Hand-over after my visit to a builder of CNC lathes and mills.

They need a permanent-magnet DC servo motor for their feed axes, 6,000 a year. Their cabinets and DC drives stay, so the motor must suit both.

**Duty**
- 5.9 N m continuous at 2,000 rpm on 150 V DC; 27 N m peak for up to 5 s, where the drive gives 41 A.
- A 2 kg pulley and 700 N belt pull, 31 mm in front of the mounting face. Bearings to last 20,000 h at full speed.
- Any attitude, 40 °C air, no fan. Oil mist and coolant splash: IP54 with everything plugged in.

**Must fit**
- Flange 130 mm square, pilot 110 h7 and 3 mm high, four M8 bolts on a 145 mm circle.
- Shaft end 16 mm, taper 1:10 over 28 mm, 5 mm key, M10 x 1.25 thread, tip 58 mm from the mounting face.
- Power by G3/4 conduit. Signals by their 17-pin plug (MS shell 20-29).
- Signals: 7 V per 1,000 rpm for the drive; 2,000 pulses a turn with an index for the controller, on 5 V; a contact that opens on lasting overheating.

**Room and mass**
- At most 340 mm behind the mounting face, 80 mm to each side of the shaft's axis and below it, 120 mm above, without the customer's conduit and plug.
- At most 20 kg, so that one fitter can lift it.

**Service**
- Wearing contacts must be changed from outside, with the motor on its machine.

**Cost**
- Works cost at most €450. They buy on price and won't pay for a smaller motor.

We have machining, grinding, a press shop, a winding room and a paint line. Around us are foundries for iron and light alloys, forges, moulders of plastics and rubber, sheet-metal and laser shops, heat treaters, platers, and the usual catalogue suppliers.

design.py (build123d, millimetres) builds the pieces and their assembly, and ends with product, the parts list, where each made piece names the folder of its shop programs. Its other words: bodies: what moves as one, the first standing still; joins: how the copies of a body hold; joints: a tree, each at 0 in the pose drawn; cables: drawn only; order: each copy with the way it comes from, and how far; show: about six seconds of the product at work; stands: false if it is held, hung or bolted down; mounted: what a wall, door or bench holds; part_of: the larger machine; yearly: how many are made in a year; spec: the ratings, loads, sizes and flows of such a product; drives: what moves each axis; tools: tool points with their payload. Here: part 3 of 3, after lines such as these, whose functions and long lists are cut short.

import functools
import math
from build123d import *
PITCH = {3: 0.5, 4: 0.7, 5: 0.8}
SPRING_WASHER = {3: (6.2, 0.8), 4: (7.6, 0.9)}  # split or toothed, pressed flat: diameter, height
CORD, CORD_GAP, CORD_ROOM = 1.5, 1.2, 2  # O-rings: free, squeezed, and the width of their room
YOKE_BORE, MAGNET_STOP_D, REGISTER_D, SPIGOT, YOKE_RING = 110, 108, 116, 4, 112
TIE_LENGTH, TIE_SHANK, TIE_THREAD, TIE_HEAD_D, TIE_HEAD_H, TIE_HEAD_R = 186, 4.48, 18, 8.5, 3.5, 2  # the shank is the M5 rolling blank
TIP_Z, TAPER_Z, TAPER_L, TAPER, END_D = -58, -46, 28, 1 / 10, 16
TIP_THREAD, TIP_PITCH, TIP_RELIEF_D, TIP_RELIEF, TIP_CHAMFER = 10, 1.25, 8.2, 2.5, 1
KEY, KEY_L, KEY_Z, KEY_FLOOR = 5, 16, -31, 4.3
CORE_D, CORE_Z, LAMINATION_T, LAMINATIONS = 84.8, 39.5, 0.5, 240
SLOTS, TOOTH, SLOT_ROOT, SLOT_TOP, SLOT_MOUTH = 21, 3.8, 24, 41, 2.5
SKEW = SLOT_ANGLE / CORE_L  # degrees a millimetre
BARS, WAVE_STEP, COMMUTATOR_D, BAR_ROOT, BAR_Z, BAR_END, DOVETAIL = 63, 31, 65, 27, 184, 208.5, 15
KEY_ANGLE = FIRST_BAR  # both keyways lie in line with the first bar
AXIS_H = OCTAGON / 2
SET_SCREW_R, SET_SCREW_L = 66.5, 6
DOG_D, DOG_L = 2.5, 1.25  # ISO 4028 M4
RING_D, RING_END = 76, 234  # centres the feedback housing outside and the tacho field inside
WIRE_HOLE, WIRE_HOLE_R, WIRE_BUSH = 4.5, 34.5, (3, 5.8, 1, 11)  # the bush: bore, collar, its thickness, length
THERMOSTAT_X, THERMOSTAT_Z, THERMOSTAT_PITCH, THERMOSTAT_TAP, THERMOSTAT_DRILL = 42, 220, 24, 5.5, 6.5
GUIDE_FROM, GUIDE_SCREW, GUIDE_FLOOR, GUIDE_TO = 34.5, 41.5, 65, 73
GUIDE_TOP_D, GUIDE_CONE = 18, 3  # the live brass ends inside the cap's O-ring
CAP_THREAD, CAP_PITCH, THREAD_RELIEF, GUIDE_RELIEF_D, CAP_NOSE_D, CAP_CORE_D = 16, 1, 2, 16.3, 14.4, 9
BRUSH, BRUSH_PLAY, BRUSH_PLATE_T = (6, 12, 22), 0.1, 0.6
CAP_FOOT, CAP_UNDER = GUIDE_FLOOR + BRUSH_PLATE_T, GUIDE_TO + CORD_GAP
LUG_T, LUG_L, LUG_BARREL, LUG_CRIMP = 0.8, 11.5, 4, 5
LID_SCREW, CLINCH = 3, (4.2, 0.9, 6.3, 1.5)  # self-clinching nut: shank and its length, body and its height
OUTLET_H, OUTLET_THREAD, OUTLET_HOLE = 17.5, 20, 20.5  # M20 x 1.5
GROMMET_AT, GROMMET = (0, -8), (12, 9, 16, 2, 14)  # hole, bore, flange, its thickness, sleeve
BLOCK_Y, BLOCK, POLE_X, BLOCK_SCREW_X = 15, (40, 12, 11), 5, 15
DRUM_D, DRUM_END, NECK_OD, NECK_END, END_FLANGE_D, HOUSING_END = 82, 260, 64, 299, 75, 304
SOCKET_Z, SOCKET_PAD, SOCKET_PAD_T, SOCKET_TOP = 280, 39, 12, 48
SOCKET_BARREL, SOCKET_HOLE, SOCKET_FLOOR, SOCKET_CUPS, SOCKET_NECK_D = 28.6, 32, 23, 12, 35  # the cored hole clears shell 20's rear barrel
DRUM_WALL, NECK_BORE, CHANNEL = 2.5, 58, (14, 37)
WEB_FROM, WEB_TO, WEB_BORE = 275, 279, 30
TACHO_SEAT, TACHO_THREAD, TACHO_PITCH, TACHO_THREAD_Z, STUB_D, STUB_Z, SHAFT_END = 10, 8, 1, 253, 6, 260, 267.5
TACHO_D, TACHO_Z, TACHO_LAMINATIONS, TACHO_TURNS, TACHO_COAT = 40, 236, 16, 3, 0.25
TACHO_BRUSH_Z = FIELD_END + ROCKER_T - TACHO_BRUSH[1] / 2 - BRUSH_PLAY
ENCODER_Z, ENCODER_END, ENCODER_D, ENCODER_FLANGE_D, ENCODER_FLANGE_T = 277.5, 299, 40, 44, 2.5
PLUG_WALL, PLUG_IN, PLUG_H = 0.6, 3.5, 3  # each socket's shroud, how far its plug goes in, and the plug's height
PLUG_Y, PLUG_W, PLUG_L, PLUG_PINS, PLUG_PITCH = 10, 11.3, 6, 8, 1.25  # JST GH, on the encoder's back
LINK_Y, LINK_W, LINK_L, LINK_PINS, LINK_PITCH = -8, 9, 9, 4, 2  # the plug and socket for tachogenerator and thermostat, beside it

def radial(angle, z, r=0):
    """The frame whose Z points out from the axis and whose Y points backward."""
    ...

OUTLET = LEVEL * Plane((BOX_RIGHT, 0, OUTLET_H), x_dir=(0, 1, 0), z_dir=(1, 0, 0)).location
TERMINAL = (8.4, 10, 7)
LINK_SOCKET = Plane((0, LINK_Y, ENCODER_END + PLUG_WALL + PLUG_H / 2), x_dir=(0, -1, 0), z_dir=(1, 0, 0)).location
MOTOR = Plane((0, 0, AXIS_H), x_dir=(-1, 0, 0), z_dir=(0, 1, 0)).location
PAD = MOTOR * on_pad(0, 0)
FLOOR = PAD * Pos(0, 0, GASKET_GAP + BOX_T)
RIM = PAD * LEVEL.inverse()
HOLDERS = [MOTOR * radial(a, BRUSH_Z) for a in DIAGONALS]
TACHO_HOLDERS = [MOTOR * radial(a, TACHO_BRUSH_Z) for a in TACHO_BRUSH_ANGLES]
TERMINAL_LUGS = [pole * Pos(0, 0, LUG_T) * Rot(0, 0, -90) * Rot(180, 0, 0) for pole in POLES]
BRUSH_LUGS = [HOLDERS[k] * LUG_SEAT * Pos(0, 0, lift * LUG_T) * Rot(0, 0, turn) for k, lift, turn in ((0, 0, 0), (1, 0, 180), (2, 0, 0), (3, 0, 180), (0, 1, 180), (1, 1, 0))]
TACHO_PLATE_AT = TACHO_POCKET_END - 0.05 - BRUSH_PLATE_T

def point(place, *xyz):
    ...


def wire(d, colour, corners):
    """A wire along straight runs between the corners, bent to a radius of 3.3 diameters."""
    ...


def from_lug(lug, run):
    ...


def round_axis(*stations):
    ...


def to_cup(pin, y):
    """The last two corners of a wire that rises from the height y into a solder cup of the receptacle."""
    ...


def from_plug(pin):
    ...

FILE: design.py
def round_encoder(k, side):
    """The slack loop of one of four wires: from under the receptacle, round the encoder, to the feedback plug (side 1) or its socket (side -1)."""
    r, rise, across = ENCODER_D / 2 + 2 + 1.3 * k, SOCKET_FLOOR + 0.9 + 1.3 * k, (k - (LINK_PINS - 1) / 2) * LINK_PITCH
    turn, end = math.sqrt(r**2 - (LINK_Y - across) ** 2), PLUG_L - PLUG_IN if side > 0 else -LINK_L
    loop = round_axis(*[(r, 90 - side * angle, ENCODER_END + z) for angle, z in ((30, -9), (54, -4), (80, 0))])
    return [point(MOTOR, side * 10.5, rise, SOCKET_Z + 3), *loop, *[point(MOTOR * LINK_SOCKET, across, 0, run) for run in (side * turn, end)]]


def to_feedback_plug(k):
    return [point(MOTOR, 10.5, SOCKET_FLOOR + 0.9 + 1.3 * k, WEB_FROM - 1), *round_encoder(k, 1)]


def wiring():
    wires = []
    for k, (side, colour) in enumerate(((-1, "red"), (1, "black"))):
        x, y = side * 1.5, GROMMET_AT[1]
        wires.append(wire(2.8, colour, [from_lug(TERMINAL_LUGS[k], 0)[0], point(FLOOR, side * POLE_X, y, BLOCK[2] + LUG_T - LUG_BARREL / 2 - 0.1), point(PAD, x, y, -2), point(PAD, x, y, -12), *from_lug(BRUSH_LUGS[k], 4)[::-1]]))
        way = [(50, 90 + side * a, z) for a, z in ((95, 184.3), (122, 184.3), (150, 184.3))] + [(48.5, 90 + side * 177, 186.5 + side * 2)]
        wires.append(wire(2.8, colour, [*from_lug(BRUSH_LUGS[4 + k], 8), *round_axis(*way), *from_lug(BRUSH_LUGS[2 + k], 7)[::-1]]))
    tabs = MOTOR * Pos(THERMOSTAT_X, 0, THERMOSTAT_Z - 17)
    starts = [[point(tabs, 0, 6.4, 0), point(tabs, 0, 12, 0), *round_axis((41, 24, 213.5))], [point(tabs, 3.1, -6, 0), point(tabs, 9, -6, 0), point(tabs, 9, 8, 8), *round_axis((42, 28, 215))]]
    for k, start in enumerate(starts):
        x = 0.8 - 1.6 * k
        wires.append(wire(1.2, "white", [*start, *round_axis((40 + 1.5 * k, 60, 215.5 + k)), point(MOTOR, x, WIRE_HOLE_R, 218.5), point(MOTOR, x, WIRE_HOLE_R, DRUM_END - 4), point(MOTOR, 2 * x, 29.5, DRUM_END + 4), *to_feedback_plug(1 + k)]))
    for k, (side, colour) in enumerate(((1, "orange"), (-1, "blue"))):
        holder = TACHO_HOLDERS[k]
        wires.append(wire(1.2, colour, [point(holder, 0, 0, TACHO_PLATE_AT + BRUSH_PLATE_T), point(holder, 0, 0, 36), *round_axis((35.5, 90 - side * 25, TACHO_BRUSH_Z)), point(MOTOR, side * 4, 34, TACHO_BRUSH_Z),
                                        point(MOTOR, side * 4, 31.5, DRUM_END + 4), *to_feedback_plug(3 * k)]))
    for k, (colour, cup) in enumerate((("orange", 15), ("white", 6), ("white", 16), ("blue", 7))):
        loop = round_encoder(k, -1)[::-1]
        wires.append(wire(1.2, colour, [*(loop[:-1] if cup == 7 else loop), *to_cup(cup, SOCKET_FLOOR + 2 + 1.6 * k)]))
    colours, cups = ("red", "black", "green", "grey", "yellow", "brown", "blue", "white"), (8, 1, 9, 2, 3, 10, 4, 11)
    wires += [wire(0.9, colour, [*from_plug(k), *to_cup(cup, SOCKET_FLOOR + 3)]) for k, (colour, cup) in enumerate(zip(colours, cups))]
    return wires


# ---- The product
def named(name, count):
    return [f"{name}-{k + 1}" for k in range(count)]


def made(material, finish, **more):
    return {"material": material, "finish": finish, **more}


def bought(name, material, finish, grams, **more):
    return {"bought": name, "material": material, "finish": finish, "grams": grams, **more}


def thread(male, d, pitch, z0, z1):
    return {"male": male, "d": d, "pitch": pitch, "from": [0, 0, z0], "to": [0, 0, z1]}


def sems(size, length, finish="zinc steel", washer="spring"):
    threads = [thread(True, size, PITCH[size], 0, SPRING_WASHER[size][1] - length)]
    return bought(f"pan head screw M{size} x {length} with captive {washer} washer", "steel", finish, {3: 0.8, 4: 1.9}[size], threads=threads)


def put(names, way=None, travel=None, **more):
    step = {"put": [names] if isinstance(names, str) else names, **more}
    return {**step, "from": [round(v, 5) for v in way], "travel": travel} if way else step


def outward(place):
    return tuple(place.z_axis.direction)


FRONT, REAR, UP = (0, -1, 0), (0, 1, 0), (0, 0, 1)
ALONG_SKEW = {"lead": 360 / SKEW, "at": [0, 0, AXIS_H]}
PAINT = "#6c6b88 paint"
BRUSH_NAME = "motor carbon brush 6 x 12 x 22, electrographite, with spring 0.10 N/mm, 32 free, braid and end plate"
TACHO_BRUSH_NAME = "silver-graphite brush 4 x 4 x 10, with spring, braid and end plate"
BLOCK_NAME = "barrier terminal block, 2 poles, M4, 600 V, 50 A"
ENCODER_NAME = "incremental optical shaft encoder 40 x 20, pilot 30, three slotted ears, shaft 6, on preloaded bearings, 2000 lines, A, B and index, RS-422, 5 V 0.1 A, to 100 C"
LINK_NAME = "keyed wire-to-wire connector, 4 poles, pitch 2, latching, 50 V 2 A"
ELBOW_NAME = "conduit elbow 45 degrees, M20 x 1.5 to G3/4 male"

MADE = {
    "Front bracket": made("cast iron", PAINT),
    "Yoke": made("mild steel S235", PAINT),
    "Rear bracket": made("aluminium A356", PAINT),
    "Tie bolt": made("bolt steel 23MnB4", PAINT, threads=[thread(True, 5, PITCH[5], TIE_THREAD - TIE_LENGTH, -TIE_LENGTH)]),
    "Bearing retainer": made("mild steel S235", "zinc steel"),
    "Magnet clip": made("spring steel", "blackened steel", flexible=True),
    "Shaft": made("steel C45", "bright steel", threads=[thread(True, TIP_THREAD, TIP_PITCH, TIP_Z, TAPER_Z - TIP_RELIEF), thread(True, TACHO_THREAD, TACHO_PITCH, TACHO_THREAD_Z, STUB_Z)]),
    "Lamination": made("electrical steel M400-50A", "steel"),
    "End insulator": made("GPO-3 laminate", "#c9b26a plastic"),  # class F glass laminate
    "Commutator bar": made("copper", "copper"),
    "Commutator hub": made("bakelite", "#4a2c1c plastic"),
    "Commutator bush": made("free-cutting steel 11SMnPb30", "steel"),
    "Brush guide": made("brass C360", "brass", threads=[thread(False, CAP_THREAD, CAP_PITCH, GUIDE_FLOOR + THREAD_RELIEF, GUIDE_TO)]),
    "Brush sleeve": made("bakelite", PAINT),
    "Brush cap": made("bakelite", PAINT, threads=[thread(True, CAP_THREAD, CAP_PITCH, CAP_FOOT, CAP_UNDER - THREAD_RELIEF)]),
    "Box gasket": made("rubber NBR", "black rubber"),
    "Terminal box": made("steel DC01", PAINT),
    "Lid gasket": made("foam", "black rubber"),  # closed-cell nitrile sponge
    "Lid": made("steel DC01", PAINT),
    "Tacho hub": made("free-cutting steel 11SMnPb30", "steel"),
    "Tacho lamination": made("electrical steel M400-50A", "steel"),
    "Tacho field ring": made("mild steel S235", "zinc steel"),
    "Tacho brush ring": made("bakelite", "#4a2c1c plastic"),
    "Tacho brush plate": made("phenolic laminate", "#c9b26a plastic"),
    "Feedback housing": made("aluminium A380", PAINT),
    "Feedback cover": made("aluminium A380", PAINT),
}
STANDARD = {
    "BEARING 6204": ("Front bearing inner", "Front bearing outer"),
    "BEARING 6203": ("Rear bearing inner", "Rear bearing outer"),
    "ISO7045 M3x6": ("Cover screw",),
    "ISO7045 M3x8": ("Receptacle screw",),
    "ISO7380 M3x30": ("Tacho screw",),
    "ISO10642 M4x10": ("Retainer screw",),
    "ISO7045 M4x10": ("Housing screw",),
    "ISO7045 M4x12": ("Block screw",),
    "CLINCH M3": ("Lid nut",),
    "ISO7089 M4": ("Gasket stop",),
    "ISO4035 M8x1": ("Tacho nut",),
    f"ORING {GUIDE_TOP_D}x{CORD}": ("Cap O-ring",),
    f"ORING {YOKE_RING}x{CORD}": ("Yoke O-ring",),
    f"ORING {OUTLET_THREAD}x{CORD}": ("Outlet O-ring",),
    f"ORING {RING_D}x{CORD}": ("Housing O-ring",),
    f"ORING {NECK_BORE}x{CORD}": ("Cover O-ring",),
}
PAINTED_OVER = ("Receptacle screw", "Cover screw", "Housing screw")

BOUGHT = {
    "Lower lug screw": sems(3, 5), "Upper lug screw": sems(3, 6), "Thermostat screw": sems(3, 6), "Encoder screw": sems(3, 8), "Terminal screw": sems(4, 8),
    "Lid screw": sems(LID_SCREW, 8, PAINT, "toothed"), "Box screw": sems(4, 10, washer="toothed"), "Earth screw": sems(4, 10),
    "Holder set screw": bought("dog point set screw ISO 4028 M4 x 6", "steel", "blackened steel", 0.4, threads=[thread(True, 4, PITCH[4], 0, DOG_L - SET_SCREW_L)]),
    "Earth washer": bought("serrated contact washer M4, 4.3 x 9", "spring steel", "zinc steel", 0.3),
    "Bearing shim": bought("shim ring DIN 988 20 x 28, 0.2 to 0.45 as measured", "steel", "bright steel", 0.7),
    "Lid stop": bought("shim ring DIN 988 3 x 6 x 1", "steel", "zinc steel", 0.2),
    "Yoke pin": bought("slotted spring pin ISO 8752 2 x 8", "spring steel", "blackened spring steel", 0.1),
    "Wire bush": bought("rubber lead bush for a 4.5 mm hole, bore 3, 12 long", "rubber NBR", "black rubber", 0.2),
    "Shaft seal": bought("rotary shaft seal 20 x 30 x 7, type AS, nbr", "rubber NBR", "black rubber", 6),
    "Front circlip": bought("shaft circlip DIN 471 20 x 1.2, groove 19 x 1.3", "spring steel", "blackened spring steel", 1.3, flexible=True),
    "Wave washer": bought("wave spring washer for bearing 6203, 39.6 x 33.2 x 0.5, 3 high when free, 70 N at 1.9", "spring steel", "bright steel", 1.4, flexible=True),
    "Key": bought("parallel key DIN6885 A 5 x 5 x 16, steel C45", "steel C45", "bright steel", 2.9),
    "Magnet": bought("ferrite arc magnet Y33H, radially oriented, 110 x 86 x 70, 68 degrees", "ferrite", "#2e2e32 paint", 234),
    "Slot liner": bought("aramid paper slot liner 0.25, class F", "aramid paper", "#efe8d2 plastic", 1.3, flexible=True),
    "Slot separator": bought("aramid paper strip 0.25, class F", "aramid paper", "#efe8d2 plastic", 0.2, flexible=True),
    "Slot wedge": bought("glass laminate slot wedge 1.5", "glass laminate", "#c9b26a plastic", 2.8, flexible=True),
    "Armature coil": bought("enamelled copper winding wire 1.06, class F, 3 x 7 turns", "copper", "copper", 66),
    "End turn band": bought("resin-glass banding tape 9 x 1.2", "glass tape", "#b8ad6a plastic", 5),
    "Lead band": bought("resin-glass banding tape 9 x 1.2", "glass tape", "#b8ad6a plastic", 5),
    "Neck band": bought("resin-glass banding tape 3 x 1.2", "glass tape", "#b8ad6a plastic", 1.5),
    "Mica": bought("commutator segment mica 0.7", "mica", "#8d8676 plastic", 0.3),
    "Brush carbon": bought(BRUSH_NAME, "carbon graphite", "black", 2.6),
    "Brush spring": bought(BRUSH_NAME, "spring steel", "steel", 0.2, flexible=True),
    "Brush end plate": bought(BRUSH_NAME, "brass", "brass", 0.8),
    "Brush lug": bought("crimp ring lug DIN 46234, 2.5 mm2, M3", "tinned copper", "tin", 0.5),
    "Terminal lug": bought("crimp ring lug DIN 46234, 2.5 mm2, M4", "tinned copper", "tin", 0.6),
    "Thermostat": bought("snap disc thermostat on a fixed bracket, 95 C, normally closed, 250 V 10 A", "phenolic", "black plastic", 6),
    "Grommet": bought("sleeve grommet for a 12 mm hole, bore 9, 1.5 mm panel", "rubber NBR", "black rubber", 1.4),
    "Terminal block": bought(BLOCK_NAME, "phenolic", "black plastic", 4),
    "Terminal": bought(BLOCK_NAME, "brass", "brass", 4, threads=[thread(False, 4, PITCH[4], 0, -TERMINAL[2])]),
    "Outlet elbow": bought(ELBOW_NAME, "zinc", PAINT, 50, threads=[thread(True, OUTLET_THREAD, 1.5, 0, -7)]),
    "Outlet nipple": bought(ELBOW_NAME, "brass", "brass", 25),
    "Outlet nut": bought("conduit lock nut M20 x 1.5", "brass", "nickel", 5, threads=[thread(False, OUTLET_THREAD, 1.5, 0, 3)]),
    "Tacho insulation": bought("epoxy resin powder for slot insulation, class F, 0.25 thick", "resin", "#3f7d5a plastic", 1.2),
    "Tacho winding": bought("enamelled copper winding wire 0.2, class F, 15 coils of 90 turns", "copper", "copper", 28),
    "Tacho commutator": bought("moulded commutator 20 x 14 x 8, 15 silver-faced bars", "copper", "copper", 7),
    "Tacho magnet": bought("alnico 8 arc magnet LNGT40, 50 x 41 x 12, 68 degrees", "alnico", "#55565c paint", 10),
    "Tacho carbon": bought(TACHO_BRUSH_NAME, "carbon graphite", "black", 0.6),
    "Tacho spring": bought(TACHO_BRUSH_NAME, "spring steel", "steel", 0.05, flexible=True),
    "Tacho end plate": bought(TACHO_BRUSH_NAME, "brass", "brass", 0.1),
    "Coupling": bought("flexible slit coupling 6 x 6, 16 x 15.5, with clamp hubs and relieved bore", "stainless steel", "stainless steel", 17),
    "Encoder body": bought(ENCODER_NAME, "aluminium", "aluminium", 65),
    "Encoder spindle": bought(ENCODER_NAME, "stainless steel", "stainless steel", 7),
    "Board plug": bought("JST GH plug, 8 poles, keyed and latching", "PA6", "white plastic", 0.3),
    "Feedback socket": bought(LINK_NAME, "PA6", "white plastic", 0.4),
    "Feedback plug": bought(LINK_NAME, "PA6", "white plastic", 0.2),
    "Receptacle": bought("circular receptacle MS3102A20-29P, 17 pins", "aluminium", "#b8935c paint", 32),
    "Receptacle gasket": bought("flange gasket for MS3102, shell 20", "rubber NBR", "black rubber", 1),
}

LAMINATION_NAMES, TACHO_SHEETS = named("Lamination", LAMINATIONS), named("Tacho lamination", TACHO_LAMINATIONS)
LINERS, SEPARATORS, COILS, WEDGES = (named(name, SLOTS) for name in ("Slot liner", "Slot separator", "Armature coil", "Slot wedge"))
BAR_NAMES, MICAS, BANDS = named("Commutator bar", BARS), named("Mica", BARS), ["End turn band-1", "Lead band-1", "Neck band-1"]
ROTOR = ["Shaft-1", *named("Key", 2), "Front bearing inner-1", "Rear bearing inner-1", "Bearing shim-1", "Front circlip-1", *LAMINATION_NAMES, *named("End insulator", 2),
         *LINERS, *SEPARATORS, *COILS, *WEDGES, *BANDS, *BAR_NAMES, *MICAS, "Commutator hub-1", "Commutator bush-1",
         "Tacho hub-1", *TACHO_SHEETS, "Tacho insulation-1", "Tacho winding-1", "Tacho commutator-1", "Tacho nut-1", "Coupling-1", "Encoder spindle-1"]

# The shaft's keyways are P9, and seal, pin and bush are sold oversize for their seats; all are drawn as fitted
# The tacho's nut, the set screws and every inner screw without a spring washer are set with thread-locking varnish.
JOINS = [
    *[[name, "Shaft-1", "press"] for name in (*named("Key", 2), "Front bearing inner-1", "Rear bearing inner-1", "Commutator bush-1", *LAMINATION_NAMES)],
    *[[a, b, "glue"] for a, b in zip(LAMINATION_NAMES, LAMINATION_NAMES[1:])],  # the strip's bonding varnish, baked under load on the skewed stacking guide
    ["Shaft seal-1", "Front bracket-1", "press"],
    *[[name, "Yoke-1", "glue"] for name in named("Magnet", 8)],  # epoxy; north and south in turn, against the shoulder, in a fixture that locates on the pin's slot
    *[[f"Magnet clip-{k}", f"Magnet-{k}", "glue"] for k in range(1, 5)],  # sprung into the same epoxy
    # The armature is varnished in a vacuum and baked
    ["End insulator-1", LAMINATION_NAMES[0], "glue"], ["End insulator-2", LAMINATION_NAMES[-1], "glue"],
    *[[name, LAMINATION_NAMES[LAMINATIONS // 2], "glue"] for name in LINERS],
    *[[coil, name, "glue"] for names in (LINERS, SEPARATORS) for coil, name in zip(COILS, names)],
    *[[liner, wedge, "glue"] for liner, wedge in zip(LINERS, WEDGES)],
    # Each riser holds the start of one coil and the end of another, fused in its slot: one closed wave through all 63 bars
    *[[coil, BAR_NAMES[(3 * k + coil_of_three + step) % BARS], "weld"] for k, coil in enumerate(COILS) for coil_of_three in (-1, 0, 1) for step in (0, WAVE_STEP)],
    *[[band, COILS[0], "tie"] for band in BANDS],
    *[["Commutator hub-1", name, "overmould"] for name in ("Commutator bush-1", *BAR_NAMES, *MICAS)],
    *[[f"Brush sleeve-{k}", f"Brush guide-{k}", "overmould"] for k in range(1, 5)],
    *[[name, "Rear bracket-1", "press"] for name in named("Brush sleeve", 4)],
    *[[f"{kind} spring-{k}", f"{kind} end plate-{k}", "press"] for kind, count in (("Brush", 4), ("Tacho", 2)) for k in range(1, count + 1)],  # the last coil grips the plate's neck
    ["Yoke pin-1", "Rear bracket-1", "press"], ["Wire bush-1", "Rear bracket-1", "press"], *[[name, "Terminal box-1", "press"] for name in named("Lid nut", 3)],
    ["Grommet-1", "Terminal box-1", "snap"], ["Front circlip-1", "Shaft-1", "snap"],
    *[[name, "Terminal block-1", "press"] for name in named("Terminal", 2)],  # barbed inserts, as the block is sold
    *[[name, "Tacho hub-1", "press"] for name in (*TACHO_SHEETS, "Tacho commutator-1")],
    ["Tacho insulation-1", TACHO_SHEETS[0], "glue"], ["Tacho winding-1", "Tacho insulation-1", "glue"], ["Tacho winding-1", "Tacho commutator-1", "solder"],
    *[[name, "Tacho field ring-1", "glue"] for name in named("Tacho magnet", 4)],
    ["Coupling-1", "Shaft-1", "clamp"], ["Coupling-1", "Encoder spindle-1", "clamp"],
    ["Board plug-1", "Encoder body-1", "press"], ["Feedback plug-1", "Feedback socket-1", "press"],  # gripped by their contacts; the latches are not drawn
    ["Feedback socket-1", "Encoder body-1", "glue"],  # on an adhesive pad
]

# The press holds the shaft by its keyway and the bonded core by its first slot, and drives the core's steel against the shaft's collar.
# Each separator stands against its slot's wall until the lower coil side is in, and the liner is folded shut over the upper one.
# After varnishing, the commutator is skimmed round and undercut and the armature is balanced; their pieces are drawn finished
# The front bearing's inner ring is backed by a sleeve through the seal's bore while the shaft is pressed in.
# On the test bench the yoke is turned on its slot until the speed is the same both ways, and only then are the tie bolts drawn tight.
ORDER = [
    {"group": "core", "steps": [put("End insulator-1"), *[put(name, REAR, 2) for name in (*LAMINATION_NAMES, "End insulator-2")]]},
    {"group": "commutator", "steps": [put(["Commutator bush-1", *BAR_NAMES]), put(MICAS, REAR, 35), put("Commutator hub-1", REAR, 40)]},
    {"group": "armature", "steps": [
        put("Shaft-1"), put("@core", REAR, 240), put("Key-2", outward(MOTOR * radial(KEY_ANGLE, 0)), 6), put("@commutator", REAR, 90),
        put(LINERS, FRONT, 130, **ALONG_SKEW), put(SEPARATORS, FRONT, 130, **ALONG_SKEW), *[put(name, in_place="wound") for name in COILS], put(WEDGES, FRONT, 145, **ALONG_SKEW),
        put(BANDS, in_place="wound"), put(["Rear bearing inner-1", "Rear bearing outer-1"], REAR, 55)]},
    {"group": "field", "steps": [put("Yoke-1"), put(named("Magnet", 8)[:4], REAR, 155), put(named("Magnet", 8)[4:], REAR, 85), put(named("Magnet clip", 4), REAR, 145)]},
    *[{"group": f"holder {k}", "steps": [put(f"Brush guide-{k}"), put(f"Brush sleeve-{k}", outward(h), 30)]} for k, h in enumerate(HOLDERS, 1)],
    {"group": "brush bracket", "steps": [
        put("Rear bracket-1"), put("Yoke pin-1", FRONT, 10), put("Wire bush-1", REAR, 13), put("Thermostat-1", FRONT, 50), put(named("Thermostat screw", 2), FRONT, 52),
        put(named("Holder set screw", 4), FRONT, 15), *[put(f"@holder {k + 1}", outward(h), 46) for k, h in enumerate(HOLDERS)],
        put(named("Brush lug", 6)[:4], FRONT, 20), put(named("Brush lug", 6)[4:], FRONT, 20), put([*named("Upper lug screw", 2), *named("Lower lug screw", 2)], FRONT, 22), put("Wave washer-1", FRONT, 56)]},
    {"group": "tacho armature", "steps": [
        put("Tacho hub-1"), *[put(name, REAR, 21) for name in TACHO_SHEETS], put("Tacho insulation-1", in_place="poured"), put("Tacho commutator-1", REAR, 10), put("Tacho winding-1", in_place="wound")]},
    {"group": "tacho field", "steps": [put("Tacho field ring-1"), put(named("Tacho magnet", 4), REAR, 16)]},
    {"group": "box", "steps": [
        put("Terminal box-1"), put(named("Lid nut", 3), outward(RIM * Rot(180, 0, 0)), 3), put("Grommet-1", UP, 20),
        put("Outlet O-ring-1", outward(RIM * OUTLET), 8), put(["Outlet elbow-1", "Outlet nipple-1"], outward(RIM * OUTLET), 14), put("Outlet nut-1", path=[[-8, 0, 0], [0, 0, 40]])]},
    put("Front bracket-1"), put(["Front bearing inner-1", "Front bearing outer-1"], REAR, 18), put("Bearing retainer-1", REAR, 5), put(named("Retainer screw", 3), REAR, 12),
    put("@armature", REAR, 80), put("Bearing shim-1", FRONT, 60), put("Front circlip-1", FRONT, 60),
    put("Yoke O-ring-1", REAR, 260), put("@field", REAR, 260), put("Yoke O-ring-2", REAR, 95), put("@brush bracket", REAR, 95), put(named("Tie bolt", 4), FRONT, 195),
    put("Shaft seal-1", FRONT, 55), put("Key-1", outward(MOTOR * radial(KEY_ANGLE, 0)), 6),
    *[put(names, outward(h), 48) for k, h in enumerate(HOLDERS, 1) for names in ([f"Brush carbon-{k}", f"Brush spring-{k}", f"Brush end plate-{k}"], f"Cap O-ring-{k}", f"Brush cap-{k}")],
    put("@tacho armature", REAR, 40), put("Tacho nut-1", REAR, 15), put("@tacho field", REAR, 40), put("Tacho brush ring-1", REAR, 22),
    *[put([f"Tacho carbon-{k}", f"Tacho spring-{k}", f"Tacho end plate-{k}"], REAR, 20) for k in (1, 2)], put("Tacho brush plate-1", REAR, 16), put(named("Tacho screw", 2), REAR, 45),
    put("Coupling-1", REAR, 10), put("Housing O-ring-1", REAR, 50), put("Feedback housing-1", REAR, 50), put(named("Housing screw", 4), REAR, 85),
    put(["Encoder body-1", "Encoder spindle-1"], REAR, 38), put(named("Encoder screw", 3), REAR, 32),
    put("Receptacle gasket-1", UP, 25), put("Receptacle-1", UP, 35), put(named("Receptacle screw", 4), UP, 30),
    put("Board plug-1", path=[[0, 0, PLUG_IN + 1], [0, 10, 0]]), put("Feedback socket-1", REAR, 10), put("Feedback plug-1", path=[[-PLUG_IN - 1, 0, 0], [0, 10, 0]]),
    put("Cover O-ring-1", REAR, 5), put("Feedback cover-1", REAR, 6), put(named("Cover screw", 4), REAR, 10),
    put("Box gasket-1", UP, 5), put(named("Gasket stop", 5), UP, 5), put("@box", UP, 20), put(named("Box screw", 2), UP, 45), put("Earth washer-1", UP, 35), put("Earth screw-1", UP, 45),
    put(["Terminal block-1", *named("Terminal", 2)], UP, 35), put(named("Block screw", 2), UP, 45), put(named("Terminal lug", 2), UP, 30), put(named("Terminal screw", 2), UP, 35),
    put("Lid gasket-1", outward(RIM), 10), put(named("Lid stop", 3), outward(RIM), 5), put("Lid-1", outward(RIM), 15), put(named("Lid screw", 3), outward(RIM), 30),
]

product = {
    "name": "Permanent-magnet DC servo motor",
    "yearly": 6000,
    "pieces": {
        **{name: {"folder": name.lower().replace(" ", "_"), **entry} for name, entry in MADE.items()},
        **{name: {"bought": size, **({"finish": PAINT} if name in PAINTED_OVER else {})} for size, names in STANDARD.items() for name in names},
        **BOUGHT,
    },
    # The carbons slide in their guides and wear by 8 mm on slack braids; they are drawn new and at rest in the stator
    "bodies": {"stator": ["Front bracket-1", "Yoke-1", "Rear bracket-1"], "rotor": ROTOR},
    "joins": JOINS,
    "joints": [{"name": "shaft", "type": "hinge", "on": "stator", "moves": "rotor", "at": [0, 0, AXIS_H], "axis": list(FRONT)}],
    # Rated warm, on its mounting plate in air of 40 C: 0.66 N m/A, 9 A, 41 A peak, 2000 rpm at 150 V (175 V while the magnets are cold)
    "drives": [{"joint": "shaft", "by": ["Magnet-1", "Armature coil-1"], "rated": 5.9, "peak": 27, "speed": 12000, "brake": False}],
    "tools": [{"on": "Shaft-1", "at": [0, KEY_Z, AXIS_H], "payload_kg": 2}],  # a pulley or coupling on the taper
    # Armature, 150 V DC, 9 A, 41 A peak, from the cabinet's four-quadrant drive: elbow, terminal block, two 2.5 mm2 leads, upper brush guides, two links, lower guides.
    # Leads, links and the thermostat's wires have ETFE insulation, 600 V, 150 C.
    # Earth: a screw into the rear bracket that holds only the earth lug, on a serrated washer; two other screws hold the box.
    # Box and lid are left bare round every screw, and are bonded steel on steel, through their stops and toothed washers.
    # The fuses, stop button, contactor, braking resistor and a thermal overload relay set to 9 A are in the cabinet; there is no holding brake and no fan.
    # Encoder, 5 V, 0.1 A, from the controller: receptacle, eight wires (5 V, 0 V, and A, B and index as pairs), board plug.
    # Tachogenerator, 14 V at 2000 rpm, for the drive's speed input: two wires from its brushes to the feedback plug, and two from the feedback socket to the receptacle.
    # Thermostat, 24 V, 0.1 A, for the drive's enable chain: two wires by the same plug and socket. It opens at 95 C on the bracket, under a lasting overload or with poor cooling.
    # A stall heats the winding long before the frame: the drive's I2t limit ends 41 A after 5 s (a rise of 20 K), and the overload relay backs it up.
    # The receptacle's twelve wires are soldered on the bench; both plugs lie under the cover, and the housing comes off once the feedback plug is pulled.
    "cables": wiring(),
    "order": ORDER,
    "show": [{"move": {"shaft": 720}, "seconds": 2.5}, {"move": {"shaft": 630}, "seconds": 0.8}, {"move": {"shaft": 540}, "seconds": 0.8}, {"move": {"shaft": 0}, "seconds": 2}],
    "stands": False,
    "mounted": ["Front bracket-1"],
    "part_of": "CNC machine tool feed axis",
    "spec": {
        "grams": 17500,
        "volts": 150,
        "watts": 1350,
        "mates": [["Front bracket-1", "PCD 145"], ["Shaft-1", "M10x1.25"]],
        "loads": [{"joint": "shaft", "newton_metres": 27}, {"on": "Shaft-1", "newtons": 700, "way": [0, 0, -1], "at": [0, KEY_Z, AXIS_H]}],
    },
}
